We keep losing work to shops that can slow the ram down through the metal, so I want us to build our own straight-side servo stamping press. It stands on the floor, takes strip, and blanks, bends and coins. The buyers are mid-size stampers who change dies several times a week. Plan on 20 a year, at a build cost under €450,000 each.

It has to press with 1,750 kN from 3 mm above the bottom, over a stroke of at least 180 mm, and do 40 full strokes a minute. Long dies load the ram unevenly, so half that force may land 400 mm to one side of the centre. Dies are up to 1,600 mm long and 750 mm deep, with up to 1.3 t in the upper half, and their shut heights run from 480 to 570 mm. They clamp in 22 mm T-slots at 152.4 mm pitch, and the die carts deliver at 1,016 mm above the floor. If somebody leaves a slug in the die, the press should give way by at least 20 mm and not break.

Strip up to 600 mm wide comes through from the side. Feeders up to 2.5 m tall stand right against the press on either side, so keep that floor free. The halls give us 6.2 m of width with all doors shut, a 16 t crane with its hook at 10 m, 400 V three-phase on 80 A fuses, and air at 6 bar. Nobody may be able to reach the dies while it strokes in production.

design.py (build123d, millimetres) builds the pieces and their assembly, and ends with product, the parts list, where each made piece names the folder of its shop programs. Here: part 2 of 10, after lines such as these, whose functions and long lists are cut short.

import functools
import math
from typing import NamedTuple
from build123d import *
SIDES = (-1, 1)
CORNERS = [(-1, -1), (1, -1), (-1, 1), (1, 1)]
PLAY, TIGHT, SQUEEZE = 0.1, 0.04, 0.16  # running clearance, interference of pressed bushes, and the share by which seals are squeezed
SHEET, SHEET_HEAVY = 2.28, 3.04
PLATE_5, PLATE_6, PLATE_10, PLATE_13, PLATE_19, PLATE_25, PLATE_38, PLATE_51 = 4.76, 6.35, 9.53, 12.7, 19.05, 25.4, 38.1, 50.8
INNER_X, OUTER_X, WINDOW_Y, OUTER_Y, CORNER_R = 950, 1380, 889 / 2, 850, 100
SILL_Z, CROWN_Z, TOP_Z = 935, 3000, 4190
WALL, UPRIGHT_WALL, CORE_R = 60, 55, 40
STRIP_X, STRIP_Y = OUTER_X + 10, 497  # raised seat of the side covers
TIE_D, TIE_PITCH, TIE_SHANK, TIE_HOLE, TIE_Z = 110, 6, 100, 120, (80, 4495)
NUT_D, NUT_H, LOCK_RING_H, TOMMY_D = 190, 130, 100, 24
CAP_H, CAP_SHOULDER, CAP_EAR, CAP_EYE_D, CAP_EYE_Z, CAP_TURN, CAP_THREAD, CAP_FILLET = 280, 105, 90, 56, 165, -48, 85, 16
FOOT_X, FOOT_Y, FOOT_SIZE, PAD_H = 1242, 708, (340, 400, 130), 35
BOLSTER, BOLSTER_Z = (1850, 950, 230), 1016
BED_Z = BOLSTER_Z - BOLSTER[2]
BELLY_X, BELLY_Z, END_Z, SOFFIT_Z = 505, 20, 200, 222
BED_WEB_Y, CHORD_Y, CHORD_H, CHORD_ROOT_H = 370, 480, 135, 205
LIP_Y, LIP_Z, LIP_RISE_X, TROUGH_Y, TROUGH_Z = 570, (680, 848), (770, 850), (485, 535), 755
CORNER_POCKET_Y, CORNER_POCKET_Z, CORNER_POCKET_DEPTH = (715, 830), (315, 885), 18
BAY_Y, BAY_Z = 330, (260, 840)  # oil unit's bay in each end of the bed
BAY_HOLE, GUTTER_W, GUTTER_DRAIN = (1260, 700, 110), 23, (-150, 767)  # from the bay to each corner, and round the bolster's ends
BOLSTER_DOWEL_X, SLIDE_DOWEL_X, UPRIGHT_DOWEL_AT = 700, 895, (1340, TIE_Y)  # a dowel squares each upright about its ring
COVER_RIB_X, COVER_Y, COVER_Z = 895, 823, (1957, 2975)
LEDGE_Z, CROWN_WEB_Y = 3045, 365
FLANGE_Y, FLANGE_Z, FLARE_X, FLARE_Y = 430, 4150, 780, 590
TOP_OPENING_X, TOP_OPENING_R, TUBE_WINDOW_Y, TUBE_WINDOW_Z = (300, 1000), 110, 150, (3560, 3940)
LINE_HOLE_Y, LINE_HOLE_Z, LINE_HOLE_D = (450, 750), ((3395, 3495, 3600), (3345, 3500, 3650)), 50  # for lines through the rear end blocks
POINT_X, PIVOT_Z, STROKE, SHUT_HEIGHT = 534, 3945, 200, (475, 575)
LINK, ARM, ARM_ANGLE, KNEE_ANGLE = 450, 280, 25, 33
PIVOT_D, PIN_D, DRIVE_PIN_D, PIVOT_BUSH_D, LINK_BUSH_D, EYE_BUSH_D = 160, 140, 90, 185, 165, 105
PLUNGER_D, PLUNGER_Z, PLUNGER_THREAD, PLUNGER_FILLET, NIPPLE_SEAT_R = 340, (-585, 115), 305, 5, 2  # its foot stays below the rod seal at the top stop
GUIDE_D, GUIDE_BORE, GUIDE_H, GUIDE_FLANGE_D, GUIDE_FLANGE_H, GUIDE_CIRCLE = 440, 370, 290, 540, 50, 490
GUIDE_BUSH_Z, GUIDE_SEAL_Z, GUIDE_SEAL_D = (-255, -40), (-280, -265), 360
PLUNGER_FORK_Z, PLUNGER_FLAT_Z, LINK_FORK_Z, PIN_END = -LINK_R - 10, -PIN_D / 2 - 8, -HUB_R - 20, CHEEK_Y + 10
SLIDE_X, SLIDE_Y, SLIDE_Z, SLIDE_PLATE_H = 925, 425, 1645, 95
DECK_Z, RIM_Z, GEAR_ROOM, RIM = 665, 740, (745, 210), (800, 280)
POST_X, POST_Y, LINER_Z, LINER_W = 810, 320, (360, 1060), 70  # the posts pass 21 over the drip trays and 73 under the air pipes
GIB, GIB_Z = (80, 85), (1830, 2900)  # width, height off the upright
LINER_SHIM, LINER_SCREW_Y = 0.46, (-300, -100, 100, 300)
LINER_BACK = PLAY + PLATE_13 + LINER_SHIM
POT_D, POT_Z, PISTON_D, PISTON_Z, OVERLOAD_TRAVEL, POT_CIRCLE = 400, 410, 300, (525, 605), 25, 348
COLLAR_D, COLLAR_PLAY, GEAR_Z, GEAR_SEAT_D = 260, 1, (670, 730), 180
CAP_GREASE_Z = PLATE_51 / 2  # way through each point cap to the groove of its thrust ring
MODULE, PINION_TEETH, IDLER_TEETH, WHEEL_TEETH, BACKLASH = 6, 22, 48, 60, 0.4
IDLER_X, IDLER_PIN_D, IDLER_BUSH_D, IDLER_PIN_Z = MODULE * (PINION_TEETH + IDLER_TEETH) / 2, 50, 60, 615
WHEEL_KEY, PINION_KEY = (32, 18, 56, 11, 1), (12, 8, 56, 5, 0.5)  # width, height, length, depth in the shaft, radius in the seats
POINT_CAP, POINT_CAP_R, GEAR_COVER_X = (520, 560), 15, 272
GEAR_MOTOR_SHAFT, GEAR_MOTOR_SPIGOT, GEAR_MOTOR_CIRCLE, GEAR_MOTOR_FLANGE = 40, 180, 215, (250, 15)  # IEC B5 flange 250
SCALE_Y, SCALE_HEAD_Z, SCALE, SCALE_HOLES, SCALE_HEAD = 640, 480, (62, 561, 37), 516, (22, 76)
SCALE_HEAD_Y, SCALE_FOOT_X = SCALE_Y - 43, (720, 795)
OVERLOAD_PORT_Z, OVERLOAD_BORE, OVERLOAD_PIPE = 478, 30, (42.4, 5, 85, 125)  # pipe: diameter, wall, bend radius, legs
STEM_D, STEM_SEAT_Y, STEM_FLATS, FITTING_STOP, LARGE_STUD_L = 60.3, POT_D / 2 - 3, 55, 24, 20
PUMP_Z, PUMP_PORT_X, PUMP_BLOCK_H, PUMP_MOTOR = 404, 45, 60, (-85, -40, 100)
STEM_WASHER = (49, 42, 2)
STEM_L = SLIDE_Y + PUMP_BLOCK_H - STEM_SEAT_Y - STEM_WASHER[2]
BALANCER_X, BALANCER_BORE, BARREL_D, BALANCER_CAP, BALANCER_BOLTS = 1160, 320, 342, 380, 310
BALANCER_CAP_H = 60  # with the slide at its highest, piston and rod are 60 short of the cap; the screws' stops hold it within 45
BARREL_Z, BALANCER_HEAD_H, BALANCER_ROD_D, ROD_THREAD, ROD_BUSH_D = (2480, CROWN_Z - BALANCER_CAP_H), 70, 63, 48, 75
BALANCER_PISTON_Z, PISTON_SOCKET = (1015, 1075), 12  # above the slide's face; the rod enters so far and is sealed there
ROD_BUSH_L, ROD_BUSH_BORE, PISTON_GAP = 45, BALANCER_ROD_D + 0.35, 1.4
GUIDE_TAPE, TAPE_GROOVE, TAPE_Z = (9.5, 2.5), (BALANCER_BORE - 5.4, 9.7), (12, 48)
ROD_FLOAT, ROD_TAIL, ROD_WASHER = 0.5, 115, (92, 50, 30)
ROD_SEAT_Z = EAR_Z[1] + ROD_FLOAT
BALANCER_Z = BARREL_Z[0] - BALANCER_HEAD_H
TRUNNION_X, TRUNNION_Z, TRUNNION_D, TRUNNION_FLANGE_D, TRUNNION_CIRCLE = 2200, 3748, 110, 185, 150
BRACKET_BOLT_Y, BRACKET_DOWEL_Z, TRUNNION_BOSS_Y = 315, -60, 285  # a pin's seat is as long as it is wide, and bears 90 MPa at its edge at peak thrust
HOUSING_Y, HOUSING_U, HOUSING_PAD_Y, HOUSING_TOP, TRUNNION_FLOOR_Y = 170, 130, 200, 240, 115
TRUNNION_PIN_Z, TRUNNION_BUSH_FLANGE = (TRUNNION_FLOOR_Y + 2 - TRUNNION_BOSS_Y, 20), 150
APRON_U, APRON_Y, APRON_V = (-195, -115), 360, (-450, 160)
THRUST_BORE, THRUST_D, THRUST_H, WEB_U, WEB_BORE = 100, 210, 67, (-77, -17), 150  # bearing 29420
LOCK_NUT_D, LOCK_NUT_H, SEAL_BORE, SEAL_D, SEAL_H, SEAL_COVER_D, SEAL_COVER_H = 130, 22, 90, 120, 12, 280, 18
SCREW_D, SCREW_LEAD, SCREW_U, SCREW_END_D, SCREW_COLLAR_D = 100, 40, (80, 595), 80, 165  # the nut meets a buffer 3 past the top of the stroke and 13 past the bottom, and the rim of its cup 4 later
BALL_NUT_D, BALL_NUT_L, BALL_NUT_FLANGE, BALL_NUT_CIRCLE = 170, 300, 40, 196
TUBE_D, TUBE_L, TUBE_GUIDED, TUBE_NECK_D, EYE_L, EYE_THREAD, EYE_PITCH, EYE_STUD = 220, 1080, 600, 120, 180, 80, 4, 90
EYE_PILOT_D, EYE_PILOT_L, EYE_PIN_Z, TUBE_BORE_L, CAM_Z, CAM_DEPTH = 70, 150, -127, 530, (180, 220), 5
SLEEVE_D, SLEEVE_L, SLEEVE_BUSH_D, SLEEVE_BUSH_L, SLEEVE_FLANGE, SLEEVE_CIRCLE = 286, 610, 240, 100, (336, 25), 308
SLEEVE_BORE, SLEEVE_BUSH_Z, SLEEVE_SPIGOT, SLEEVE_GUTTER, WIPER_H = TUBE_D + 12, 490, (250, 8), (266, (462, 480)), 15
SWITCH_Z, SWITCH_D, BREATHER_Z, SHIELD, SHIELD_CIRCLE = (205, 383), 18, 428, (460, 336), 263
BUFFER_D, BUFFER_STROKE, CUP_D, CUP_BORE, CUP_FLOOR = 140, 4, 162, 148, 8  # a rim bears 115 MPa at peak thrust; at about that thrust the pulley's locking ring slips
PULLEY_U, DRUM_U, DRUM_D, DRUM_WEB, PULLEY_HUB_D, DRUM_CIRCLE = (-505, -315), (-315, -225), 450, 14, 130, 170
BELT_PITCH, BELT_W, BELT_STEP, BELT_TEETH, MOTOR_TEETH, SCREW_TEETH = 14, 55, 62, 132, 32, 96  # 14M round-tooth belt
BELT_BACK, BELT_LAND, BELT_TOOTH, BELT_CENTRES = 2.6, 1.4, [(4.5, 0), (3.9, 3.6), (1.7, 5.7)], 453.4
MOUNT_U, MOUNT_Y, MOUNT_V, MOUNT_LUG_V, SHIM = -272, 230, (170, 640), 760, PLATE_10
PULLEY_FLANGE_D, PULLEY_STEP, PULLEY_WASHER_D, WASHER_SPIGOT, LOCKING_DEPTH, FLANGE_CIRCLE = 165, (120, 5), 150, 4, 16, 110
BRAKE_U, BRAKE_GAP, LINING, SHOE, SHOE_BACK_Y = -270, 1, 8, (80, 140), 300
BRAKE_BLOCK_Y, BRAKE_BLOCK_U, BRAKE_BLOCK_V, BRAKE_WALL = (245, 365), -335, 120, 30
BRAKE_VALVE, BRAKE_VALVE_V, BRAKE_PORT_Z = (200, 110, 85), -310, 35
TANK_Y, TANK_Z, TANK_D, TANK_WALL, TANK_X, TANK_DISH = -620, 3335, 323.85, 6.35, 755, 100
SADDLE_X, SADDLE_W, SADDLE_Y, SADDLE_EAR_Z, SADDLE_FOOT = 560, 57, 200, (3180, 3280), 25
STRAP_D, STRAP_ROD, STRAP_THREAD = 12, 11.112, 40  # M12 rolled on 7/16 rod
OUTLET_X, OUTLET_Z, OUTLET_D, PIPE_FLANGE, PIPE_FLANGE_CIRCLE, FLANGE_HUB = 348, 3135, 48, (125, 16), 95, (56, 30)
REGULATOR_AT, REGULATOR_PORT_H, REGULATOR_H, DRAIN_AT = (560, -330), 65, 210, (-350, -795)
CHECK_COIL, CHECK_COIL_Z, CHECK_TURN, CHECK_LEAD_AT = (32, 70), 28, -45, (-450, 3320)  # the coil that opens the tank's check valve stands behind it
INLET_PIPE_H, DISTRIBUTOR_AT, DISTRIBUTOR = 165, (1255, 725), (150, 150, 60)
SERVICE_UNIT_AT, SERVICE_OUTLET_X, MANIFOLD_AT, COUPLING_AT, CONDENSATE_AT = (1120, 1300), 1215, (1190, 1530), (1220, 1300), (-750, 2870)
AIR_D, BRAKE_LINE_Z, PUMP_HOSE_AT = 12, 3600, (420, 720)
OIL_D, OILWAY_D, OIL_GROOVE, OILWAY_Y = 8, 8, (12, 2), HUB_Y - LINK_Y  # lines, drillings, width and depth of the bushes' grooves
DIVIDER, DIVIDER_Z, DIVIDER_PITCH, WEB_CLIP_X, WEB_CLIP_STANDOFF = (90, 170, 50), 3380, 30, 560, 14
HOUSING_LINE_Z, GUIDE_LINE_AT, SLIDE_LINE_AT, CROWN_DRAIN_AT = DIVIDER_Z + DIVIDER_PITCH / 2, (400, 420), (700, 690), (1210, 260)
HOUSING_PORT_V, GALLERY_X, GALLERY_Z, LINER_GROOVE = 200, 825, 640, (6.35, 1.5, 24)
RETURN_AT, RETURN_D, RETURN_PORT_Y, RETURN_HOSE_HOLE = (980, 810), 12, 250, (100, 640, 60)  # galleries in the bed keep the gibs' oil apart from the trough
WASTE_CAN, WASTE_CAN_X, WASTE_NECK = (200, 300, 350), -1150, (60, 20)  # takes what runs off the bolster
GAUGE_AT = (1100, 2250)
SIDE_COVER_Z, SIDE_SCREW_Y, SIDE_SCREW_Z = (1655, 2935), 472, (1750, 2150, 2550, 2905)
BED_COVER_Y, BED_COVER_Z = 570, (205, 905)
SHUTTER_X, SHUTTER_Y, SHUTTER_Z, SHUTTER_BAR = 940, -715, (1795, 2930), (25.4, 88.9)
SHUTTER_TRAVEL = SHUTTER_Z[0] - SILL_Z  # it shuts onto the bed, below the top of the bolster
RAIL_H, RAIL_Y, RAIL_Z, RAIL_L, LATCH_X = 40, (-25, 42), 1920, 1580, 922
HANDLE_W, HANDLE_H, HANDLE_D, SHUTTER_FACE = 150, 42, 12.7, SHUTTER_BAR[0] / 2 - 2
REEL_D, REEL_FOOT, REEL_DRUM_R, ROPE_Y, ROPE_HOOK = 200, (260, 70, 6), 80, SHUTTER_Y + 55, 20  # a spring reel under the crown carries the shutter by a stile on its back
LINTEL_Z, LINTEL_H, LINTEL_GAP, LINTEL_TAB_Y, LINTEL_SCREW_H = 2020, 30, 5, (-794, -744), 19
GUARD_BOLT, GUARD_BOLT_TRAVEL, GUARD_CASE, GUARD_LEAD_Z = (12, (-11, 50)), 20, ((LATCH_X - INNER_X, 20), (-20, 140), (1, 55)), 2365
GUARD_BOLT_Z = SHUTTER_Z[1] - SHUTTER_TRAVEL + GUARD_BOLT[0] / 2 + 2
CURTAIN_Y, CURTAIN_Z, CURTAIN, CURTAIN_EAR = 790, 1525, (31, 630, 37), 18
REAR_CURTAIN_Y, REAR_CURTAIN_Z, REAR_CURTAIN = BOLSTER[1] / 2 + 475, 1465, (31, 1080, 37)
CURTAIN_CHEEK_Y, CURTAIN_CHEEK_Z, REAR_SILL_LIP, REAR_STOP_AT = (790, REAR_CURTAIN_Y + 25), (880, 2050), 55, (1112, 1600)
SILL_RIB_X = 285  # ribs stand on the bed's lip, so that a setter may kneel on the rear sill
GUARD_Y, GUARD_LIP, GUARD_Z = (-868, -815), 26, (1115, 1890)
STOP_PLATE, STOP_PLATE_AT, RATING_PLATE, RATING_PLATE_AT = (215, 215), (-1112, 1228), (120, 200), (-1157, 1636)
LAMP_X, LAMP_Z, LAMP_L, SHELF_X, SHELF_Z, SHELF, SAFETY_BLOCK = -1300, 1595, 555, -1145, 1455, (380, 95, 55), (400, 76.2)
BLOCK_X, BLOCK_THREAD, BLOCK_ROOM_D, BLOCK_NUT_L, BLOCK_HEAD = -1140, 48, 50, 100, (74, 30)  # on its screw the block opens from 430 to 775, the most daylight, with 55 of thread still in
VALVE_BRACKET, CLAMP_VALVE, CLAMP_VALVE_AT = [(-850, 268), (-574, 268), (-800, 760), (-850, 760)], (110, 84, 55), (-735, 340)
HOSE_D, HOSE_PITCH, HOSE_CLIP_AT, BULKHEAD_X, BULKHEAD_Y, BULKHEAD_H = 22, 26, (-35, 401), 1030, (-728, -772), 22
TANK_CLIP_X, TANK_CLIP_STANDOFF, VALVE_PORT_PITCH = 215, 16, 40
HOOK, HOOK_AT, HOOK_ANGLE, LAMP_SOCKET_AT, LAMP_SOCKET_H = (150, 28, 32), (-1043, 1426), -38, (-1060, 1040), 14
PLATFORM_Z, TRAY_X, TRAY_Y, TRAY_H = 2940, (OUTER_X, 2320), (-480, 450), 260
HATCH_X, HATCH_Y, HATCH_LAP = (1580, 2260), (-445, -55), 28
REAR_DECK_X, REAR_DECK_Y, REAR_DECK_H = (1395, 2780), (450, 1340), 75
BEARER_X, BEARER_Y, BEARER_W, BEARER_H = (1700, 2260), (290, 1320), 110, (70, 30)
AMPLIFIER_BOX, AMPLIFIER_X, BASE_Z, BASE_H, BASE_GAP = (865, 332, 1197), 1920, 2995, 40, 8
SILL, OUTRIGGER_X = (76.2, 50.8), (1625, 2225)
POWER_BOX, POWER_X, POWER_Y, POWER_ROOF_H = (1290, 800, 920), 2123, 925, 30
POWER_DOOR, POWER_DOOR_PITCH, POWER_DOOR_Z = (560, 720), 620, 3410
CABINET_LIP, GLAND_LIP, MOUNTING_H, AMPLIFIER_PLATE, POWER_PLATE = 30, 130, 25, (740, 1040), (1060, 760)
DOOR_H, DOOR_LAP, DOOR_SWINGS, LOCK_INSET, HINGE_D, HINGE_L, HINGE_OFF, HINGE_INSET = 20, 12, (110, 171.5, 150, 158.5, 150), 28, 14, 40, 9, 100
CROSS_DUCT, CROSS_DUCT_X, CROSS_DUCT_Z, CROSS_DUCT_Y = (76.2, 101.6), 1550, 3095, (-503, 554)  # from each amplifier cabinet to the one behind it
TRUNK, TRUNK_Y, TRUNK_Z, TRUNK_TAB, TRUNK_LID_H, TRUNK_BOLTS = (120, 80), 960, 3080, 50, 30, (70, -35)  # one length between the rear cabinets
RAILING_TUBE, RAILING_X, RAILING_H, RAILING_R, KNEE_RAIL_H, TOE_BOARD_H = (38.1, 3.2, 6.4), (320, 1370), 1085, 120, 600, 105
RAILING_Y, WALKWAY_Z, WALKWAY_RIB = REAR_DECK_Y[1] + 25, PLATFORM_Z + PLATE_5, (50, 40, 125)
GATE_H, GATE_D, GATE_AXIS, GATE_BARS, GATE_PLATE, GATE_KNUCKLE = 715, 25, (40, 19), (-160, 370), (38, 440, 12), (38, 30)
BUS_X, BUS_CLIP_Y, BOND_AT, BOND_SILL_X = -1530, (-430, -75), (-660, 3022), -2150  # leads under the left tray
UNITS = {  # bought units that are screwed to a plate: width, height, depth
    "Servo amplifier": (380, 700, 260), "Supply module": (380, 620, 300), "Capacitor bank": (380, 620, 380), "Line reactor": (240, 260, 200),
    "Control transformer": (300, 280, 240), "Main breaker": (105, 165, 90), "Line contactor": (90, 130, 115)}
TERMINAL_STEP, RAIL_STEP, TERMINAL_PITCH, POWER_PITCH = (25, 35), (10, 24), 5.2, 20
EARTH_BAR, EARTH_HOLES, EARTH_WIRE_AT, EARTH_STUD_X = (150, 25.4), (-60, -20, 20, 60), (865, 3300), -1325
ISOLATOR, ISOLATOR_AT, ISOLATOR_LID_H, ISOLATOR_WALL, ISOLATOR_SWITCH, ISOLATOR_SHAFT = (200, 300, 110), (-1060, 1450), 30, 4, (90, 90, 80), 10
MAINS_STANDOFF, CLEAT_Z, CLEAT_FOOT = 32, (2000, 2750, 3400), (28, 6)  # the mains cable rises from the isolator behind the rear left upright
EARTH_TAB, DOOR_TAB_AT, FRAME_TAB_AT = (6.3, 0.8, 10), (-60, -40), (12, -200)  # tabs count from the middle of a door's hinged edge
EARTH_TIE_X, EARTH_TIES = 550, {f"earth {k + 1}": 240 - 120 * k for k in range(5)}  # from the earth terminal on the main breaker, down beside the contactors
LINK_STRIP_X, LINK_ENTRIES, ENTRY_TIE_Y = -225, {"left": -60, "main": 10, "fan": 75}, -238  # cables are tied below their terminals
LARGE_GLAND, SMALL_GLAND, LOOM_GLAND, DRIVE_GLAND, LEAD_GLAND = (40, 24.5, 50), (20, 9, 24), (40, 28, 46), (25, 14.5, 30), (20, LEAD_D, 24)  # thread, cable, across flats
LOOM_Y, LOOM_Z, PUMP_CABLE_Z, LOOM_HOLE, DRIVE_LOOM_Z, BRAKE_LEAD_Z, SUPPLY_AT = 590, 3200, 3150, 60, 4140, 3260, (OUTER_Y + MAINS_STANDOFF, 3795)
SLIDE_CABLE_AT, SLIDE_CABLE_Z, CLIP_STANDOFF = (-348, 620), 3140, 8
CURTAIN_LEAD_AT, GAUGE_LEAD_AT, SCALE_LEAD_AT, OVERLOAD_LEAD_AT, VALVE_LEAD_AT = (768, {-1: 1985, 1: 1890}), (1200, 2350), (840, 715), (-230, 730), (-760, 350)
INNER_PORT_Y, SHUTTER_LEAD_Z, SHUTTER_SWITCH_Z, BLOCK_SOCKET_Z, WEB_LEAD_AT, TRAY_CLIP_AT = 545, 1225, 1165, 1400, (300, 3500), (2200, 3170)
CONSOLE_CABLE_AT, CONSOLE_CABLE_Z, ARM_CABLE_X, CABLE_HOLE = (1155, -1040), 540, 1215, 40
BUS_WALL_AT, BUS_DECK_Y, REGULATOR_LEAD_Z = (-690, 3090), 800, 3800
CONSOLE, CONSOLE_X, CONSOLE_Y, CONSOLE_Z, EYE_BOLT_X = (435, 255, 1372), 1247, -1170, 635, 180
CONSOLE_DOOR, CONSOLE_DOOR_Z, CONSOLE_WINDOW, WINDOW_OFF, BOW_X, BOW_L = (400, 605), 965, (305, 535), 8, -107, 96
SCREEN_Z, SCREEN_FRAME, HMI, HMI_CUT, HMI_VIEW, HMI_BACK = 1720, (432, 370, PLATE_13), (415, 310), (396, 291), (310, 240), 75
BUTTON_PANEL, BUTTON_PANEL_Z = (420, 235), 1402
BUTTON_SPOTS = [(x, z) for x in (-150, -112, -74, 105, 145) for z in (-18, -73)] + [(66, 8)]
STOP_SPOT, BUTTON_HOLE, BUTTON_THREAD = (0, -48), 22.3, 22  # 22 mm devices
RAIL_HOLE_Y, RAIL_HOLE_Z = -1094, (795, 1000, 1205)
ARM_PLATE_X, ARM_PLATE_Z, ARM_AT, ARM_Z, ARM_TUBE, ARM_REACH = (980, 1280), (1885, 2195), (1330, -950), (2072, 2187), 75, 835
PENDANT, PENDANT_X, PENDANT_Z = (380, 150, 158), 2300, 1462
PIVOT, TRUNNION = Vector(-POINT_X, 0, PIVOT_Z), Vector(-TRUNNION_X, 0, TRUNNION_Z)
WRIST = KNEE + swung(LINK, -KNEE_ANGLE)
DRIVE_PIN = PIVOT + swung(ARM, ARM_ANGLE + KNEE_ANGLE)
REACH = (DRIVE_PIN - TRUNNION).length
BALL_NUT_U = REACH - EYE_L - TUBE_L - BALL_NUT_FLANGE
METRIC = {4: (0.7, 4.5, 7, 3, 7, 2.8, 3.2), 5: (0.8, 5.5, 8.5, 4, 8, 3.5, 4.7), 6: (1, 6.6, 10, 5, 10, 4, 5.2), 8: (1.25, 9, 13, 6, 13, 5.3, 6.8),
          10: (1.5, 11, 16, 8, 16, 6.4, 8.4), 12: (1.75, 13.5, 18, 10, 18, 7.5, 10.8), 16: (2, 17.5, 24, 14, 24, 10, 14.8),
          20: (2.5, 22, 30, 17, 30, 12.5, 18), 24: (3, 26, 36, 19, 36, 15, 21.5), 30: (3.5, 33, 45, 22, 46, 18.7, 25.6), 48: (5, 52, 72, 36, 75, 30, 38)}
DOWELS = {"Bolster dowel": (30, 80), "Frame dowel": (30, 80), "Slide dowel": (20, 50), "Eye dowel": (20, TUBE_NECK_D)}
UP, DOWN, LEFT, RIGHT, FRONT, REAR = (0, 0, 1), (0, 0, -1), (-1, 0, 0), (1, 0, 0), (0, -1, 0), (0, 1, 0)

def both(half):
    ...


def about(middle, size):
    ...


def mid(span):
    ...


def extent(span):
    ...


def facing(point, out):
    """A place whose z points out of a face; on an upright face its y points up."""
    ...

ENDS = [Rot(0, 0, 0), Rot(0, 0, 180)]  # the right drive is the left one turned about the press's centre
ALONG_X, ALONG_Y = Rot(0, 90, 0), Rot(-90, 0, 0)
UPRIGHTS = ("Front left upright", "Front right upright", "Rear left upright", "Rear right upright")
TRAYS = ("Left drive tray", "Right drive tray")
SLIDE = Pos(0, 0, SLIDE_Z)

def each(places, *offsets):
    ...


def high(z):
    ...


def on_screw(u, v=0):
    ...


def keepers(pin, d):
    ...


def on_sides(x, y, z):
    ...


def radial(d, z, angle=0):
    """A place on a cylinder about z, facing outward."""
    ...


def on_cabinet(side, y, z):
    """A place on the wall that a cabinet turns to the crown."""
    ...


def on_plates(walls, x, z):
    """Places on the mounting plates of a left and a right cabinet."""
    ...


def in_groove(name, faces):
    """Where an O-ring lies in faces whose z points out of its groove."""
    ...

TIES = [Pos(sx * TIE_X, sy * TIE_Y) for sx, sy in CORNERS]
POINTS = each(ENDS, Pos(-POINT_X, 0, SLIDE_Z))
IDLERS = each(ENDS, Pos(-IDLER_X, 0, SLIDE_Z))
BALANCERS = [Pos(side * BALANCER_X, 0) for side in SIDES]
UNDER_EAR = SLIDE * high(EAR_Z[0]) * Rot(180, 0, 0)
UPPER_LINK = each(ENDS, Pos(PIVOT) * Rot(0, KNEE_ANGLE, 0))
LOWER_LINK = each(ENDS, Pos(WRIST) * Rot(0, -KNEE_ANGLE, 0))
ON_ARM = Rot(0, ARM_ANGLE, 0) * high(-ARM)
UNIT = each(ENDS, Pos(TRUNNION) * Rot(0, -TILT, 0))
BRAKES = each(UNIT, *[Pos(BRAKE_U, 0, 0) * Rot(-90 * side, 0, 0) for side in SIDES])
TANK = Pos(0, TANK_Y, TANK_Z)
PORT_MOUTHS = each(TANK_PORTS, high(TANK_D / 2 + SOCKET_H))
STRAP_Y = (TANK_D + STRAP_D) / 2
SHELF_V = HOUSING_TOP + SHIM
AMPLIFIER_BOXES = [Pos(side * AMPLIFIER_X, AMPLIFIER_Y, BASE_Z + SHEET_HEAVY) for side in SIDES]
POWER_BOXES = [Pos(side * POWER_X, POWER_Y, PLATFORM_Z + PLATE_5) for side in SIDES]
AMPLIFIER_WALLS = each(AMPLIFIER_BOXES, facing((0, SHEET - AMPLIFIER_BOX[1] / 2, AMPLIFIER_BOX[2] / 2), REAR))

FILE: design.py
POWER_WALLS = each(POWER_BOXES, facing((0, SHEET - POWER_BOX[1] / 2, POWER_BOX[2] / 2), REAR))
CONTROL_PLATE, SUPPLY_PLATE = each(POWER_WALLS, high(MOUNTING_H))
MOTOR_GLAND_Y = SHEET + MOUNTING_H + UNITS["Servo amplifier"][2] - TERMINAL_STEP[1] / 2 - AMPLIFIER_BOX[1] / 2
DRIVE_LOOM_GLANDS, BRAKE_LEAD_GLANDS = ([facing((x, TRAY_Y[0] - BASE_GAP, z), REAR) for x in both(CROSS_DUCT_X)] for z in (DRIVE_LOOM_Z, BRAKE_LEAD_Z))
SHEET_GLANDS = {  # with lock nuts
    "Large gland": [on_cabinet(-1, *SUPPLY_AT)],
    "Small gland": [on_cabinet(-1, OUTER_Y + CLIP_STANDOFF, SLIDE_CABLE_Z), on_cabinet(1, LOOM_Y, PUMP_CABLE_Z), on_cabinet(-1, *EARTH_WIRE_AT)],
    "Loom gland": [on_cabinet(sx, sy * LOOM_Y, LOOM_Z) for sx, sy in CORNERS] + each(AMPLIFIER_BOXES, Pos(0, MOTOR_GLAND_Y, AMPLIFIER_BOX[2] + SHEET)),
    "Drive gland": DRIVE_LOOM_GLANDS,
    "Lead gland": BRAKE_LEAD_GLANDS + [on_cabinet(-1, *BUS_WALL_AT), facing((CROSS_DUCT_X, TRAY_Y[0] - BASE_GAP, REGULATOR_LEAD_Z), REAR)]}
GLAND_SIZES = dict(zip(SHEET_GLANDS, (LARGE_GLAND, SMALL_GLAND, LOOM_GLAND, DRIVE_GLAND, LEAD_GLAND)))
SLIDE_CABLE_GLAND, CONSOLE_GLAND = Pos(*SLIDE_CABLE_AT, LEDGE_Z), facing((*CONSOLE_CABLE_AT, CONSOLE_Z), DOWN)
LEAD_PORTS = {  # the piece and the place at which a lead goes through a gland
    **{f"curtain {k + 1}": (UPRIGHTS[k], facing((sx * INNER_X, sy * CURTAIN_LEAD_AT[0], CURTAIN_LEAD_AT[1][sy]), (-sx, 0, 0))) for k, (sx, sy) in enumerate(CORNERS)},
    **{f"gauge {k + 1}": (UPRIGHTS[k + 2], facing((side * GAUGE_LEAD_AT[0], OUTER_Y, GAUGE_LEAD_AT[1]), REAR)) for k, side in enumerate(SIDES)},
    **{f"scale {k + 1}": ("Crown", Pos(side * SCALE_LEAD_AT[0], SCALE_LEAD_AT[1], LEDGE_Z)) for k, side in enumerate(SIDES)},
    "overload": ("Crown", Pos(*OVERLOAD_LEAD_AT, LEDGE_Z)),
    "pendant": (UPRIGHTS[1], facing((ARM_CABLE_X, -OUTER_Y, mid(ARM_Z)), FRONT)),
    "motion bus": ("Left deck", facing((BUS_X, BUS_DECK_Y, PLATFORM_Z), DOWN)),
    "shutter": (UPRIGHTS[0], facing((-INNER_X, -INNER_PORT_Y, SHUTTER_LEAD_Z), RIGHT)),
    "clamp valve": ("Bed", facing((-INNER_X - CORNER_POCKET_DEPTH, *VALVE_LEAD_AT), RIGHT)),
    "guard lock": (UPRIGHTS[0], facing((-INNER_X, -CURTAIN_LEAD_AT[0], GUARD_LEAD_Z), RIGHT)),
    "tank valve": ("Crown", facing((INNER_X, *CHECK_LEAD_AT), LEFT))}
CONSOLE_RAIL = facing((CONSOLE_X - CONSOLE[0] / 2 + SHEET, RAIL_HOLE_Y, RAIL_HOLE_Z[1]), RIGHT) * Rot(0, 0, 90)
SHUTTER_RAILS = [Pos(side * INNER_X, SHUTTER_Y, RAIL_Z) * Rot(0, -90 * side, 0) for side in SIDES]
LATCH_PORT, SWITCH_PORT = (facing((x, y, INNER_X - LATCH_X), out) for x, y, out in zip((0, RAIL_Z - SHUTTER_SWITCH_Z), RAIL_Y, (FRONT, REAR)))
BLOCK_AT, BLOCK_ENDS = Pos(BLOCK_X, WINDOW_Y - SHELF[1] / 2, SHELF_Z), on_sides(SAFETY_BLOCK[0] / 2, 0, SAFETY_BLOCK[1] / 2)
BLOCK_SOCKET = facing((-INNER_X, INNER_PORT_Y, BLOCK_SOCKET_Z), RIGHT)
CONSOLE_AT = Pos(CONSOLE_X, CONSOLE_Y + CONSOLE[1] / 2, CONSOLE_Z + PLATE_6)
TOUCH_PANEL = facing((CONSOLE_X, CONSOLE_Y - SCREEN_FRAME[2], SCREEN_Z), FRONT)
PANEL_AT = facing((CONSOLE_X, CONSOLE_Y, BUTTON_PANEL_Z), FRONT)
STOP_PLATES = [facing((x, side * OUTER_Y, z), (0, side, 0)) for side, (x, z) in zip(SIDES, (STOP_PLATE_AT, REAR_STOP_AT))]
PENDANT_AT = Pos(PENDANT_X, ARM_AT[1], PENDANT_Z)
PENDANT_FACE = PENDANT_AT * facing((0, -PENDANT[1] / 2, PENDANT[2] / 2), FRONT)
RUN_BUTTON_X = both(140)
STOP_BUTTONS = [STOP_PLATES[0] * high(SHEET), PANEL_AT * Pos(*STOP_SPOT, SHEET), PENDANT_FACE, STOP_PLATES[1] * high(SHEET)]
PUSH_BUTTONS = [PANEL_AT * Pos(*spot, SHEET) for spot in BUTTON_SPOTS] + [PENDANT_FACE * Pos(x, 0) for x in RUN_BUTTON_X]
DOORS = [(facing((CONSOLE_X, CONSOLE_Y, CONSOLE_DOOR_Z), FRONT), CONSOLE_DOOR)] + [
    (facing((x, POWER_Y + POWER_BOX[1] / 2 + SHEET, POWER_DOOR_Z), REAR), POWER_DOOR) for side in SIDES for x in about(side * POWER_X, POWER_DOOR_PITCH)]
HINGES = [place * Pos(size[0] / 2 + HINGE_OFF, y, HINGE_OFF) for place, size in DOORS for y in both(size[1] / 2 - HINGE_INSET)]
LOCKS = [place * Pos(LOCK_INSET - size[0] / 2, 0, DOOR_H) for place, size in DOORS]
EARTH_TABS = [place * facing((size[0] / 2 + x, y, z), DOWN) for (x, y), z in ((DOOR_TAB_AT, DOOR_H - SHEET), (FRAME_TAB_AT, -SHEET)) for place, size in DOORS[1:]]
ISOLATOR_PLACE = facing((ISOLATOR_AT[0], OUTER_Y, ISOLATOR_AT[1]), REAR)
ISOLATOR_ENTRIES = [facing((0, side * ISOLATOR[1] / 2, MAINS_STANDOFF), (0, side, 0)) for side in SIDES]
ISOLATOR_POSTS = [both(side / 2 - 12) for side in ISOLATOR[:2]]
UPWARD = Rot(0, 0, 90)
PLATE_TIES = {  # the plate and the place, whose x runs along the wires
    **{name: ("Left power plate-1", CONTROL_PLATE * place) for name, place in (
        *[(name, Pos(EARTH_TIE_X, y) * UPWARD) for name, y in EARTH_TIES.items()],
        *[(f"{name} entry", Pos(LINK_STRIP_X + x, ENTRY_TIE_Y) * UPWARD) for name, x in LINK_ENTRIES.items()],
        ("tap", Pos(305, 280) * Rot(0, 0, -35)), ("branches", Pos(230, 310)), ("branch 1", Pos(145, 310)), ("coils", Pos(377, -60) * UPWARD),
        ("control earth", Pos(377, -203) * UPWARD))},
    **{f"board {k}": (f"{hand} power plate-1", place) for k, hand, place in zip((1, 2), ("Left", "Right"), on_plates(POWER_WALLS, 1695, 3190))},
    **{f"amplifier {k}": (f"Amplifier plate-{k}", place * UPWARD) for k, place in enumerate(on_plates(AMPLIFIER_WALLS, 1770, 3460), 1)}}
TONGUE_Z, TONGUE_RAMP = -DOOR_H - SHEET - PLAY, (7, 2.5)
LATCH = facing((-LATCH_X, SHUTTER_Y + RAIL_Y[0], RAIL_Z), FRONT)
GUARD_LOCK = facing((-LATCH_X, SHUTTER_Y + RAIL_Y[0], GUARD_BOLT_Z), FRONT)
GATE_AT = facing((-RAILING_X[0], RAILING_Y - RAILING_TUBE[0] / 2, WALKWAY_Z + GATE_H), FRONT)
RAILINGS = [Pos(side * mid(RAILING_X), RAILING_Y, WALKWAY_Z) * end for side, end in zip(SIDES, ENDS)]
SCALE_Z = BOLSTER_Z + mid(SHUT_HEIGHT) + STROKE / 2 + SCALE_HEAD_Z
GUIDES = [Pos(x, 0, CROWN_Z) for x in both(POINT_X)]
PIVOT_PINS = [Pos(x, 0, PIVOT_Z) * ALONG_Y for x in both(POINT_X)]
LINK_PINS = each(UPPER_LINK, high(-LINK) * ALONG_Y) + each(ENDS, Pos(WRIST) * ALONG_Y)
DRIVE_PINS = each(UPPER_LINK, ON_ARM * ALONG_Y)
TRUNNION_PINS = each(ENDS, *[Pos(TRUNNION) * facing((0, side * TRUNNION_BOSS_Y, 0), (0, side, 0)) for side in SIDES])
LINER_X, LINER_Y = (face - GIB[1] + LINER_W / 2 for face in (INNER_X, WINDOW_Y))
LINER_SEATS = [facing(point, out) for sx, sy in CORNERS for point, out in (
    ((sx * LINER_X, sy * (WINDOW_Y - LINER_BACK), mid(LINER_Z)), (0, sy, 0)), ((sx * (INNER_X - LINER_BACK), sy * LINER_Y, mid(LINER_Z)), (sx, 0, 0)))]
STEMS = [SLIDE * facing((x, STEM_SEAT_Y + STEM_WASHER[2], OVERLOAD_PORT_Z), REAR) for x in both(POINT_X)]
PUMP = SLIDE * facing((0, SLIDE_Y, PUMP_Z), REAR)
PUMP_PORTS = [Pos(x, OVERLOAD_PORT_Z - PUMP_Z, PUMP_BLOCK_H) for x in both(PUMP_PORT_X)]
SLEEVES = on_screw(HOUSING_U)
BUFFER_CUPS = each(on_screw(0), high(SCREW_U[0]), high(SCREW_U[1]) * Rot(180, 0, 0))
SLEEVE_TOPS = [radial(SLEEVE_D - 4, z, 180) for z in (*SWITCH_Z, BREATHER_Z)]
HOUSING_JET = Pos(mid(WEB_U), 0, HOUSING_TOP)
BUSH_SCREW = radial(GUIDE_D, mid(GUIDE_BUSH_Z), -90)
DRAIN_PORTS = [facing((*CROWN_DRAIN_AT, CROWN_Z), DOWN), facing((-INNER_X - UPRIGHT_WALL, *GUTTER_DRAIN), LEFT), *on_sides(INNER_X + UPRIGHT_WALL, RETURN_PORT_Y, RETURN_AT[1])]
RETURN_GALLERIES = [facing((x, OUTER_Y, RETURN_AT[1]), REAR) for x in both(RETURN_AT[0])]
SILL_DOWELS = [Pos(sx * UPRIGHT_DOWEL_AT[0], sy * UPRIGHT_DOWEL_AT[1], SILL_Z) for sx, sy in CORNERS]
BRACKET_DOWELS = [facing((TRUNNION_X - OUTER_X, y, BRACKET_DOWEL_Z), LEFT) for y in both(BRACKET_BOLT_Y)]
CROWN_DOWELS = each(each(ENDS, Pos(TRUNNION)), *BRACKET_DOWELS)
GUIDE_PORT = radial(GUIDE_D - 2, mid(GUIDE_BUSH_Z), 90)
HOUSING_PORT = facing((HOUSING_U, 0, HOUSING_PORT_V), RIGHT)
GALLERY_PORTS = [facing((x, WINDOW_Y - LINER_BACK, GALLERY_Z), REAR) for x in both(GALLERY_X)]
HEAD_PORT, CAP_PORT = (facing((0, -BALANCER_CAP / 2, height / 2), FRONT) for height in (BALANCER_HEAD_H, BALANCER_CAP_H))
NIPPLES = {  # where each piece is greased
    "Plunger": Pos(0, 125, PLUNGER_Z[0] + 7) * Rot(215, 0, 0), "Point cap": Pos(MODULE * WHEEL_TEETH / 2, 0, PLATE_51),
    "Idler pin": high(RIM_Z + PLATE_19 - IDLER_PIN_Z), "Trunnion pin": high(TRUNNION_PIN_Z[1])}
SIDE_NIPPLES = {  # for the thrust rings, the balancers' rod bushes and, with oil, their bores
    "Point cap": facing((0, -POINT_CAP[1] / 2, CAP_GREASE_Z), FRONT),
    "Balancer head": facing((0, BALANCER_CAP / 2, ROD_BUSH_L / 2), REAR), "Balancer cap": facing((0, BALANCER_CAP / 2, BALANCER_CAP_H / 2), REAR)}
OIL_GLANDS = on_sides(OUTER_X, LINE_HOLE_Y[0], HOUSING_LINE_Z) + [Pos(side * x, y, LEDGE_Z) for x, y in (GUIDE_LINE_AT, SLIDE_LINE_AT) for side in SIDES]
AIR_GLANDS = on_sides(OUTER_X, LINE_HOLE_Y[0], BRAKE_LINE_Z) + [Pos(*PUMP_HOSE_AT, LEDGE_Z)]

AT = {
    # frame
    "Foot pad": [Pos(sx * FOOT_X, sy * FOOT_Y) for sx, sy in CORNERS],
    "Right-hand foot": each(ENDS, Pos(FOOT_X, FOOT_Y, PAD_H)),
    "Left-hand foot": each(ENDS, Pos(-FOOT_X, FOOT_Y, PAD_H)),
    **{name: [Pos()] for name in ("Bed", *UPRIGHTS, "Crown")},
    "Bolster": [high(BED_Z)],
    "Bolster dowel": [Pos(x, 0, BED_Z - DOWELS["Bolster dowel"][1] / 2) for x in both(BOLSTER_DOWEL_X)],
    "Locating ring": each(TIES, high(SILL_Z), high(CROWN_Z)),
    "Frame dowel": each(SILL_DOWELS + CROWN_DOWELS, high(-DOWELS["Frame dowel"][1] / 2)),
    "Tie rod": each(TIES, high(TIE_Z[0])),
    "Tie nut": each(TIES, high(SOFFIT_Z) * Rot(180, 0, 0), high(TOP_Z)),
    "Tie lock ring": each(TIES, high(TOP_Z + NUT_H)),
    "Lifting cap": each(TIES, high(TOP_Z + NUT_H + LOCK_RING_H) * Rot(0, 0, CAP_TURN)),
    "Gib": [facing(point, out) for sx, sy in CORNERS for point, out in (
        ((sx * INNER_X, sy * (WINDOW_Y + GIB[0] / 2), mid(GIB_Z)), (-sx, 0, 0)), ((sx * (INNER_X + GIB[0] / 2), sy * WINDOW_Y, mid(GIB_Z)), (0, -sy, 0)))],
    "Drip tray": [Pos(sx * INNER_X, sy * WINDOW_Y, GIB_Z[0]) * Rot(0, 0, turn) for (sx, sy), turn in zip(CORNERS, (180, 270, 90, 0))],
    "Load gauge": [facing((x, OUTER_Y, GAUGE_AT[1]), REAR) for x in both(GAUGE_AT[0])],
    "Crown lid": each(ENDS, Pos(-mid(TOP_OPENING_X), 0, TOP_Z)),
    "Pivot cover": [facing((x, -CROWN_WEB_Y, PIVOT_Z), FRONT) for x in both(POINT_X)],
    "Pivot retainer": [facing((x, CROWN_WEB_Y, PIVOT_Z), REAR) for x in both(POINT_X)],
    "Port cover": [facing((-side * DRIVE_PIN.X, CROWN_WEB_Y, DRIVE_PIN.Z), REAR) for side in SIDES],
    # knuckles
    "Plunger guide": GUIDES,
    "Guide O-ring": in_groove("Guide O-ring", GUIDES),
    "Guide bush": each(GUIDES, high(GUIDE_BUSH_Z[0])),
    "Bush screw": each(GUIDES, BUSH_SCREW),
    "Plunger seal": each(GUIDES, high(GUIDE_SEAL_Z[0])),
    "Plunger": each(ENDS, Pos(WRIST)),
    "Triangular link": UPPER_LINK,
    "Pivot bush": each(UPPER_LINK, *[Pos(0, y) * ALONG_Y for y in both(OILWAY_Y)]),
    "Pivot pin": PIVOT_PINS,
    "Lower link": LOWER_LINK,
    "Link bush": each(LOWER_LINK, ALONG_Y, high(LINK) * ALONG_Y * Rot(0, 0, 180)),
    "Link pin": LINK_PINS,
    "Drive pin": DRIVE_PINS,
    "Pin plug": each(LINK_PINS + DRIVE_PINS, high(PIN_END)),
    "Keeper": each(UPPER_LINK, *keepers(high(-LINK), PIN_D), *keepers(ON_ARM, DRIVE_PIN_D)) + each(ENDS, *keepers(Pos(WRIST), PIN_D)),
    # slide
    "Slide": [SLIDE],
    "Slide plate": [SLIDE],
    "Slide dowel": [SLIDE * Pos(x, 0, SLIDE_PLATE_H - DOWELS["Slide dowel"][1] / 2) for x in both(SLIDE_DOWEL_X)],
    "Liner shim": each([SLIDE], *LINER_SEATS),
    "Slide liner": each([SLIDE], *each(LINER_SEATS, high(LINER_SHIM))),
    "Overload cylinder": [SLIDE * Pos(x, 0, POT_Z) for x in both(POINT_X)],
    "Overload piston": each(POINTS, high(PISTON_Z[0])),
    "Overload seal": each(POINTS, high(mid(PISTON_Z))),
    "Stop ring": each(POINTS, high(PISTON_Z[1])),
    "Adjusting screw": each(POINTS, high(PISTON_Z[1])),
    "Adjusting wheel": each(POINTS, high(GEAR_Z[0])),
    "Wheel key": each(POINTS, Pos(GEAR_SEAT_D / 2 - WHEEL_KEY[3], 0, mid(GEAR_Z))),
    "Thrust ring": each(POINTS, high(RIM_Z)),
    "Point cap": each(POINTS, high(RIM_Z)),
    "Idler": each(IDLERS, high(GEAR_Z[0]) * Rot(0, 0, 180 / IDLER_TEETH)),
    "Idler bush": each(IDLERS, high(GEAR_Z[0])),
    "Idler pin": each(IDLERS, high(IDLER_PIN_Z)),
    "Gear cover": [SLIDE * high(RIM_Z)],
    "Adjusting motor case": [SLIDE * high(RIM_Z + PLATE_19)],
    "Adjusting motor shaft": [SLIDE * high(RIM_Z + PLATE_19)],
    "Adjusting pinion": [SLIDE * high(GEAR_Z[0])],
    "Pinion key": [SLIDE * Pos(GEAR_MOTOR_SHAFT / 2 - PINION_KEY[3], 0, mid(GEAR_Z))],
    "Overload pump": [PUMP],
    "Overload stem": STEMS,
    "Stem washer": each(STEMS, high(-STEM_WASHER[2])),
    "Pipe fitting": each(STEMS, high(STEM_L)) + each([PUMP], *PUMP_PORTS),
    "Overload pipe": [SLIDE * facing((x, SLIDE_Y + PUMP_BLOCK_H + FITTING_STOP, OVERLOAD_PORT_Z), REAR) for x in both(mid((PUMP_PORT_X, POINT_X)))],
    "Scale housing": [facing((side * INNER_X, SCALE_Y, SCALE_Z), (-side, 0, 0)) * Rot(0, 0, 90 - 90 * side) for side in SIDES],
    "Scale head": [SLIDE * facing((side * INNER_X, SCALE_HEAD_Y, SCALE_HEAD_Z), (-side, 0, 0)) * Rot(0, 0, 90 - 90 * side) for side in SIDES],
    "Scale bracket": [SLIDE * Pos(side * SCALE_FOOT_X[1], SLIDE_Y, SCALE_HEAD_Z) * Rot(0, 90 - 90 * side, 0) for side in SIDES],
    # balancers
    "Balancer cap": each(BALANCERS, high(BARREL_Z[1])),
    "Balancer silencer": each(BALANCERS, high(BARREL_Z[1]) * CAP_PORT),
    "Balancer barrel": each(BALANCERS, high(BARREL_Z[0])),
    "Balancer head": each(BALANCERS, high(BALANCER_Z)),
    "Balancer bush": each(BALANCERS, high(BALANCER_Z)),

    "Balancer rod seal": each(BALANCERS, high(BARREL_Z[0] - 15)),
    "Balancer rod": each(BALANCERS, SLIDE * high(ROD_SEAT_Z)),
    "Balancer piston": each(BALANCERS, SLIDE * high(BALANCER_PISTON_Z[0])),
    "Balancer piston seal": each(BALANCERS, SLIDE * high(mid(BALANCER_PISTON_Z))),
    "Guide tape": each(BALANCERS, *[SLIDE * high(BALANCER_PISTON_Z[0] + z) for z in TAPE_Z]),
    "Rod washer": each(BALANCERS, UNDER_EAR),
    "Balancer nut": each(BALANCERS, UNDER_EAR * high(ROD_WASHER[2]), SLIDE * high(BALANCER_PISTON_Z[1]), UNDER_EAR * high(ROD_WASHER[2] + METRIC[ROD_THREAD][6])),
    "Piston O-ring": each(BALANCERS, SLIDE * high(BALANCER_PISTON_Z[0] + PISTON_SOCKET / 2)),
    "Barrel O-ring": in_groove("Barrel O-ring", each(BALANCERS, high(BARREL_Z[0]), high(BARREL_Z[1]) * Rot(180, 0, 0))),
    # drive units
    "Drive bracket": each(ENDS, Pos(TRUNNION)),
    "Trunnion pin": TRUNNION_PINS,
    "Trunnion bush": each(UNIT, *[facing((0, side * HOUSING_Y, 0), (0, side, 0)) for side in SIDES]),
    "Bearing housing": UNIT,
    "Housing plug": each(UNIT, HOUSING_JET * high(-1)),
    "Thrust bearing housing ring": on_screw(WEB_U[1]) + each(on_screw(WEB_U[0]), Rot(180, 0, 0)),
    "Thrust bearing shaft ring": on_screw(WEB_U[1]) + each(on_screw(WEB_U[0]), Rot(180, 0, 0)),
    "Bearing lock nut": on_screw(WEB_U[0] - THRUST_H - LOCK_NUT_H),
    **dict.fromkeys(("Seal cover", "Needle bearing"), each(on_screw(APRON_U[0]), Rot(180, 0, 0))),
    "Cover O-ring": in_groove("Cover O-ring", on_screw(APRON_U[0])),
    "Shaft seal": on_screw(APRON_U[0] - SEAL_COVER_H),
    "Ball screw": on_screw(0),
    "Ball nut": on_screw(BALL_NUT_U),
    "Buffer cup": BUFFER_CUPS,
    "Screw buffer": each(BUFFER_CUPS, high(CUP_FLOOR)),
    "Buffer washer": on_screw(SCREW_U[1]),
    "Push tube": on_screw(BALL_NUT_U + BALL_NUT_FLANGE),
    "Rod eye": on_screw(REACH - EYE_L),
    "Eye dowel": each(UNIT, Pos(REACH - EYE_L + EYE_PIN_Z, -TUBE_NECK_D / 2) * ALONG_Y),
    "Eye bush": each(UNIT, Pos(REACH, 0) * ALONG_Y),
    "Guide sleeve": SLEEVES,
    "Sleeve O-ring": in_groove("Sleeve O-ring", each(SLEEVES, Rot(180, 0, 0))),
    "Sleeve bush": each(SLEEVES, high(SLEEVE_BUSH_Z)),
    "Tube wiper": each(SLEEVES, high(SLEEVE_L - WIPER_H)),
    "Splash shield": each(SLEEVES, high(SLEEVE_L)),
    "Drain spout": each(SLEEVES, Pos(SHIELD_CIRCLE / 2, 0, SLEEVE_L)),
    "Limit switch": each(SLEEVES, *SLEEVE_TOPS[:2]),
    "Breather": each(SLEEVES, SLEEVE_TOPS[2]),
    "Screw pulley": on_screw(PULLEY_U[0]),
    "Screw locking ring": on_screw(PULLEY_U[0] + LOCKING_DEPTH),
    "Pulley washer": each(on_screw(PULLEY_U[0]), Rot(180, 0, 0)),
    "Brake drum": on_screw(DRUM_U[0]),
    "Motor plate": each(UNIT, facing((MOUNT_U, 0, 0), LEFT)),
    "Motor shelf": each(UNIT, high(SHELF_V)),
    "Motor gusset": each(UNIT, *[Pos(0, y) for y in both(MOUNT_Y - PLATE_19)]),
    "Motor shim": each(UNIT, Pos(0, HOUSING_PAD_Y, HOUSING_TOP), Pos(0, -HOUSING_PAD_Y, SHELF_V) * Rot(180, 0, 0)),
    "Servo motor case": on_screw(MOUNT_U, BELT_CENTRES),
    "Servo motor shaft": on_screw(MOUNT_U, BELT_CENTRES),
    "Motor pulley": on_screw(PULLEY_U[0], BELT_CENTRES),
    "Pulley flange": on_screw(PULLEY_U[1] - PULLEY_STEP[1], BELT_CENTRES),
    "Outer flange": each(on_screw(PULLEY_U[0], BELT_CENTRES), Rot(180, 0, 0)),
    "Motor locking ring": on_screw(PULLEY_U[0] + 2, BELT_CENTRES),
    "Timing belt": each(on_screw(mid(PULLEY_U)), high(-BELT_STEP), high(0), high(BELT_STEP)),
    "Brake plate": each(UNIT, facing((APRON_U[0], 0, 0), LEFT)),
    "Brake bracket": each(BRAKES, high(BRAKE_BLOCK_Y[0])),
    "Brake shoe": BRAKES,
    "Brake lining": BRAKES,
    "Brake chamber": each(BRAKES, high(BRAKE_BLOCK_Y[1])),
    "Brake chamber rod": each(BRAKES, high(SHOE_BACK_Y)),
    "Brake valve": each(UNIT, facing((APRON_U[0] - PLATE_19, 0, BRAKE_VALVE_V), LEFT)),
    # air
    "Tank shell": [TANK * ALONG_X],
    "Tank end": [TANK * place for place in on_sides(TANK_X, 0, 0)],
    "Tank socket": PORT_MOUTHS,
    "Tank outlet": [Pos(x, TANK_Y, OUTLET_Z) for x in both(OUTLET_X)],
    "Tank saddle": [Pos(x, TANK_Y, LEDGE_Z) for x in both(SADDLE_X)],
    "Tank strap": [TANK * Pos(x, 0, (STRAP_ROD - STRAP_D) / 2) for x in both(SADDLE_X)],
    "Strap nut": [facing((sx * SADDLE_X, TANK_Y + sy * STRAP_Y, SADDLE_EAR_Z[0]), DOWN) for sx, sy in CORNERS],
    "Relief valve": PORT_MOUTHS[:1],
    "Tank inlet": [PORT_MOUTHS[1] * Rot(0, 0, CHECK_TURN)],
    "Drain cock": PORT_MOUTHS[2:],
    "Pipe flange": [facing((x, TANK_Y, OUTLET_Z), DOWN) for x in both(OUTLET_X)],
    "Left air pipe": [Pos()],
    "Right air pipe": [Pos()],
    "Port flange": each(BALANCERS, high(BALANCER_Z) * HEAD_PORT),
    "Pipe O-ring": in_groove("Pipe O-ring", each(BALANCERS, high(BALANCER_Z) * HEAD_PORT) + [facing((x, TANK_Y, OUTLET_Z), DOWN) for x in both(OUTLET_X)]),
    "Balancer regulator": [Pos(*REGULATOR_AT, TOP_Z)],
    "Tank hose clip": [facing((TANK_CLIP_X, -FLANGE_Y, mid((FLANGE_Z, TOP_Z))), FRONT) * Rot(0, 0, 90)],
    "Air inlet pipe": [Pos(*REGULATOR_AT, TOP_Z + REGULATOR_PORT_H)],
    "Valve bracket": [facing((0, -LIP_Y, 0), FRONT)],
    "Die clamp valve": [facing((CLAMP_VALVE_AT[0], -LIP_Y - PLATE_10, CLAMP_VALVE_AT[1]), FRONT)],
    "Hose clamp": [facing((HOSE_CLIP_AT[0], -BED_WEB_Y, HOSE_CLIP_AT[1]), FRONT)],
    "Bulkhead fitting": [facing((BULKHEAD_X, y, SOFFIT_Z), DOWN) for y in BULKHEAD_Y] + [Pos(*DRAIN_AT, LEDGE_Z)],
    "Air outlet manifold": [facing((MANIFOLD_AT[0], WINDOW_Y, MANIFOLD_AT[1]), FRONT)],
    "Air service unit": [facing((SERVICE_UNIT_AT[0], OUTER_Y, SERVICE_UNIT_AT[1]), REAR)],
    "Air distributor": [Pos(*DISTRIBUTOR_AT, TOP_Z)],
    "Clamp coupling": [facing((COUPLING_AT[0], -WINDOW_Y, COUPLING_AT[1]), REAR)],
    "Air gland": AIR_GLANDS,
    "Air clip": [facing((x, CROWN_WEB_Y, BRAKE_LINE_Z), REAR) for x in (WEB_CLIP_X, 0, -WEB_CLIP_X)],
    # oil and grease
    "Lubrication unit": [Pos(mid((INNER_X, OUTER_X)), 0, BAY_Z[0])],
    "Oil divider": [facing((0, CROWN_WEB_Y, DIVIDER_Z), REAR)],
    "Oil gland": OIL_GLANDS,
    "Oil adapter": each(PIVOT_PINS, high(CROWN_WEB_Y)) + each(UNIT, HOUSING_PORT) + each([SLIDE], *GALLERY_PORTS) + each(GUIDES, GUIDE_PORT),
    "Drain adapter": DRAIN_PORTS,
    "Gallery plug": RETURN_GALLERIES,
    "Waste can": [Pos(WASTE_CAN_X, GUTTER_DRAIN[0], BAY_Z[0])],
    "Oil clip": [facing((x, CROWN_WEB_Y, HOUSING_LINE_Z), REAR) for x in both(WEB_CLIP_X)],
    "Grease nipple": [owner * NIPPLES[name] for name, owners in zip(NIPPLES, (each(ENDS, Pos(WRIST)), each(POINTS, high(RIM_Z)), each(IDLERS, high(IDLER_PIN_Z)), TRUNNION_PINS))
                      for owner in owners]
                     + [owner * SIDE_NIPPLES[name] for name, owners in zip(SIDE_NIPPLES, (each(POINTS, high(RIM_Z)), each(BALANCERS, high(BALANCER_Z)), each(BALANCERS, high(BARREL_Z[1]))))
                        for owner in owners],
    # covers and guards
    "Slide cover": [facing((0, side * COVER_Y, mid(COVER_Z)), (0, side, 0)) for side in SIDES],
    "Side cover": on_sides(STRIP_X, 0, mid(SIDE_COVER_Z)),
    "Bed cover": on_sides(STRIP_X, 0, mid(BED_COVER_Z)),
    "Shutter rail": SHUTTER_RAILS,
    "Shutter switch": [SHUTTER_RAILS[0] * SWITCH_PORT],
    "Shutter bar": [Pos(0, SHUTTER_Y, SHUTTER_Z[0])],
    "Spring reel": [facing((-REEL_DRUM_R, ROPE_Y, CROWN_Z), DOWN)],
    "Shutter panel": [facing((0, SHUTTER_Y, mid(SHUTTER_Z) + SHUTTER_BAR[1] / 2), FRONT)],
    "Shutter handle": [Pos(0, SHUTTER_Y, SHUTTER_Z[0])],
    "Shutter sill": [high(SHUTTER_Z[0])],
    "Shutter tag": [facing((-LATCH_X, SHUTTER_Y - SHUTTER_FACE + SHEET, SHUTTER_SWITCH_Z + SHUTTER_TRAVEL), REAR)],
    "Shutter latch body": [LATCH],
    "Shutter latch pin": [LATCH],
    "Shutter stile": [Pos()],
    "Shutter lintel": [high(LINTEL_Z)],
    "Guard lock case": [GUARD_LOCK],
    "Guard lock bolt": [GUARD_LOCK],
    "Light curtain": [facing((side * INNER_X, -CURTAIN_Y, CURTAIN_Z), (-side, 0, 0)) for side in SIDES],
    "Rear light curtain": [facing((side * (INNER_X - PLATE_6), REAR_CURTAIN_Y, REAR_CURTAIN_Z), (-side, 0, 0)) for side in SIDES],
    "Curtain cheek": [facing((x, 0, 0), RIGHT) for x in (-INNER_X, INNER_X - PLATE_6)],
    "Rear sill": [high(SILL_Z)],
    "Sill rib": [Pos(x, 0, SILL_Z) for x in both(SILL_RIB_X)],
    "Curtain guard": [Pos(side * INNER_X, GUARD_Y[0], mid(GUARD_Z)) * Rot(0, 90 - 90 * side, 0) for side in SIDES],
    "Stop plate": STOP_PLATES,
    "Rating plate": [facing((RATING_PLATE_AT[0], -OUTER_Y, RATING_PLATE_AT[1]), FRONT)],
    "Die lamp": [facing((LAMP_X, WINDOW_Y, LAMP_Z), FRONT)],
    "Lamp socket": [facing((LAMP_SOCKET_AT[0], WINDOW_Y, LAMP_SOCKET_AT[1]), FRONT)],
    "Cord hook": [facing((HOOK_AT[0], -OUTER_Y, HOOK_AT[1]), FRONT) * Rot(0, 0, HOOK_ANGLE)],
    "Block shelf": [Pos(SHELF_X, WINDOW_Y, SHELF_Z)],
    "Safety block": [BLOCK_AT],
    "Block screw": [BLOCK_AT * BLOCK_ENDS[0]],
    "Block socket": [BLOCK_SOCKET],
    "Block plug": [BLOCK_SOCKET * high(LAMP_SOCKET_H)],
    # platforms and cabinets
    **{name: [Pos(side * mid(TRAY_X), mid(TRAY_Y), PLATFORM_Z)] for name, side in zip(TRAYS, SIDES)},
    "Tray end plate": on_sides(OUTER_X, mid(TRAY_Y), PLATFORM_Z + TRAY_H / 2),
    "Tray hatch": [facing((x, mid(HATCH_Y), PLATFORM_Z), DOWN) for x in both(mid(HATCH_X))],
    "Cabinet sill": [Pos(x, TRAY_Y[0] - SILL[0] / 2, BASE_Z - SILL[1]) for x in both(mid(TRAY_X) + 25)],
    "Outrigger": [Pos(side * x, TRAY_Y[0] - SILL[0], BASE_Z) for side in SIDES for x in OUTRIGGER_X],
    "Amplifier base": each(AMPLIFIER_BOXES, high(-SHEET_HEAVY)),
    "Left amplifier shell": AMPLIFIER_BOXES[:1],
    "Right amplifier shell": AMPLIFIER_BOXES[1:],
    "Amplifier roof": each(AMPLIFIER_BOXES, high(AMPLIFIER_BOX[2])),
    "Amplifier lid": [box * facing((side * (GLAND_LIP - CABINET_LIP) / 2, AMPLIFIER_BOX[1] / 2, (AMPLIFIER_BOX[2] + BASE_H) / 2), REAR) for side, box in zip(SIDES, AMPLIFIER_BOXES)],
    "Amplifier plate": AMPLIFIER_WALLS,
    "Left deck": [Pos(-mid(REAR_DECK_X), mid(REAR_DECK_Y), PLATFORM_Z)],
    "Right deck": [Pos(mid(REAR_DECK_X), mid(REAR_DECK_Y), PLATFORM_Z)],
    "Deck bearer": [Pos(side * x, BEARER_Y[0], PLATFORM_Z) for side in SIDES for x in BEARER_X],
    "Walkway": [Pos(0, mid((OUTER_Y, REAR_DECK_Y[1])), PLATFORM_Z)],
    "Walkway rib": [Pos(side * x, 0, PLATFORM_Z) for side in SIDES for x in about(mid(RAILING_X), extent(RAILING_X) - RAILING_TUBE[0] - PLATE_10)],
    "Trunk cradle": [Pos(0, TRUNK_Y, WALKWAY_Z)],
    "Hand rail": RAILINGS,
    "Knee rail": each(RAILINGS, high(KNEE_RAIL_H)),
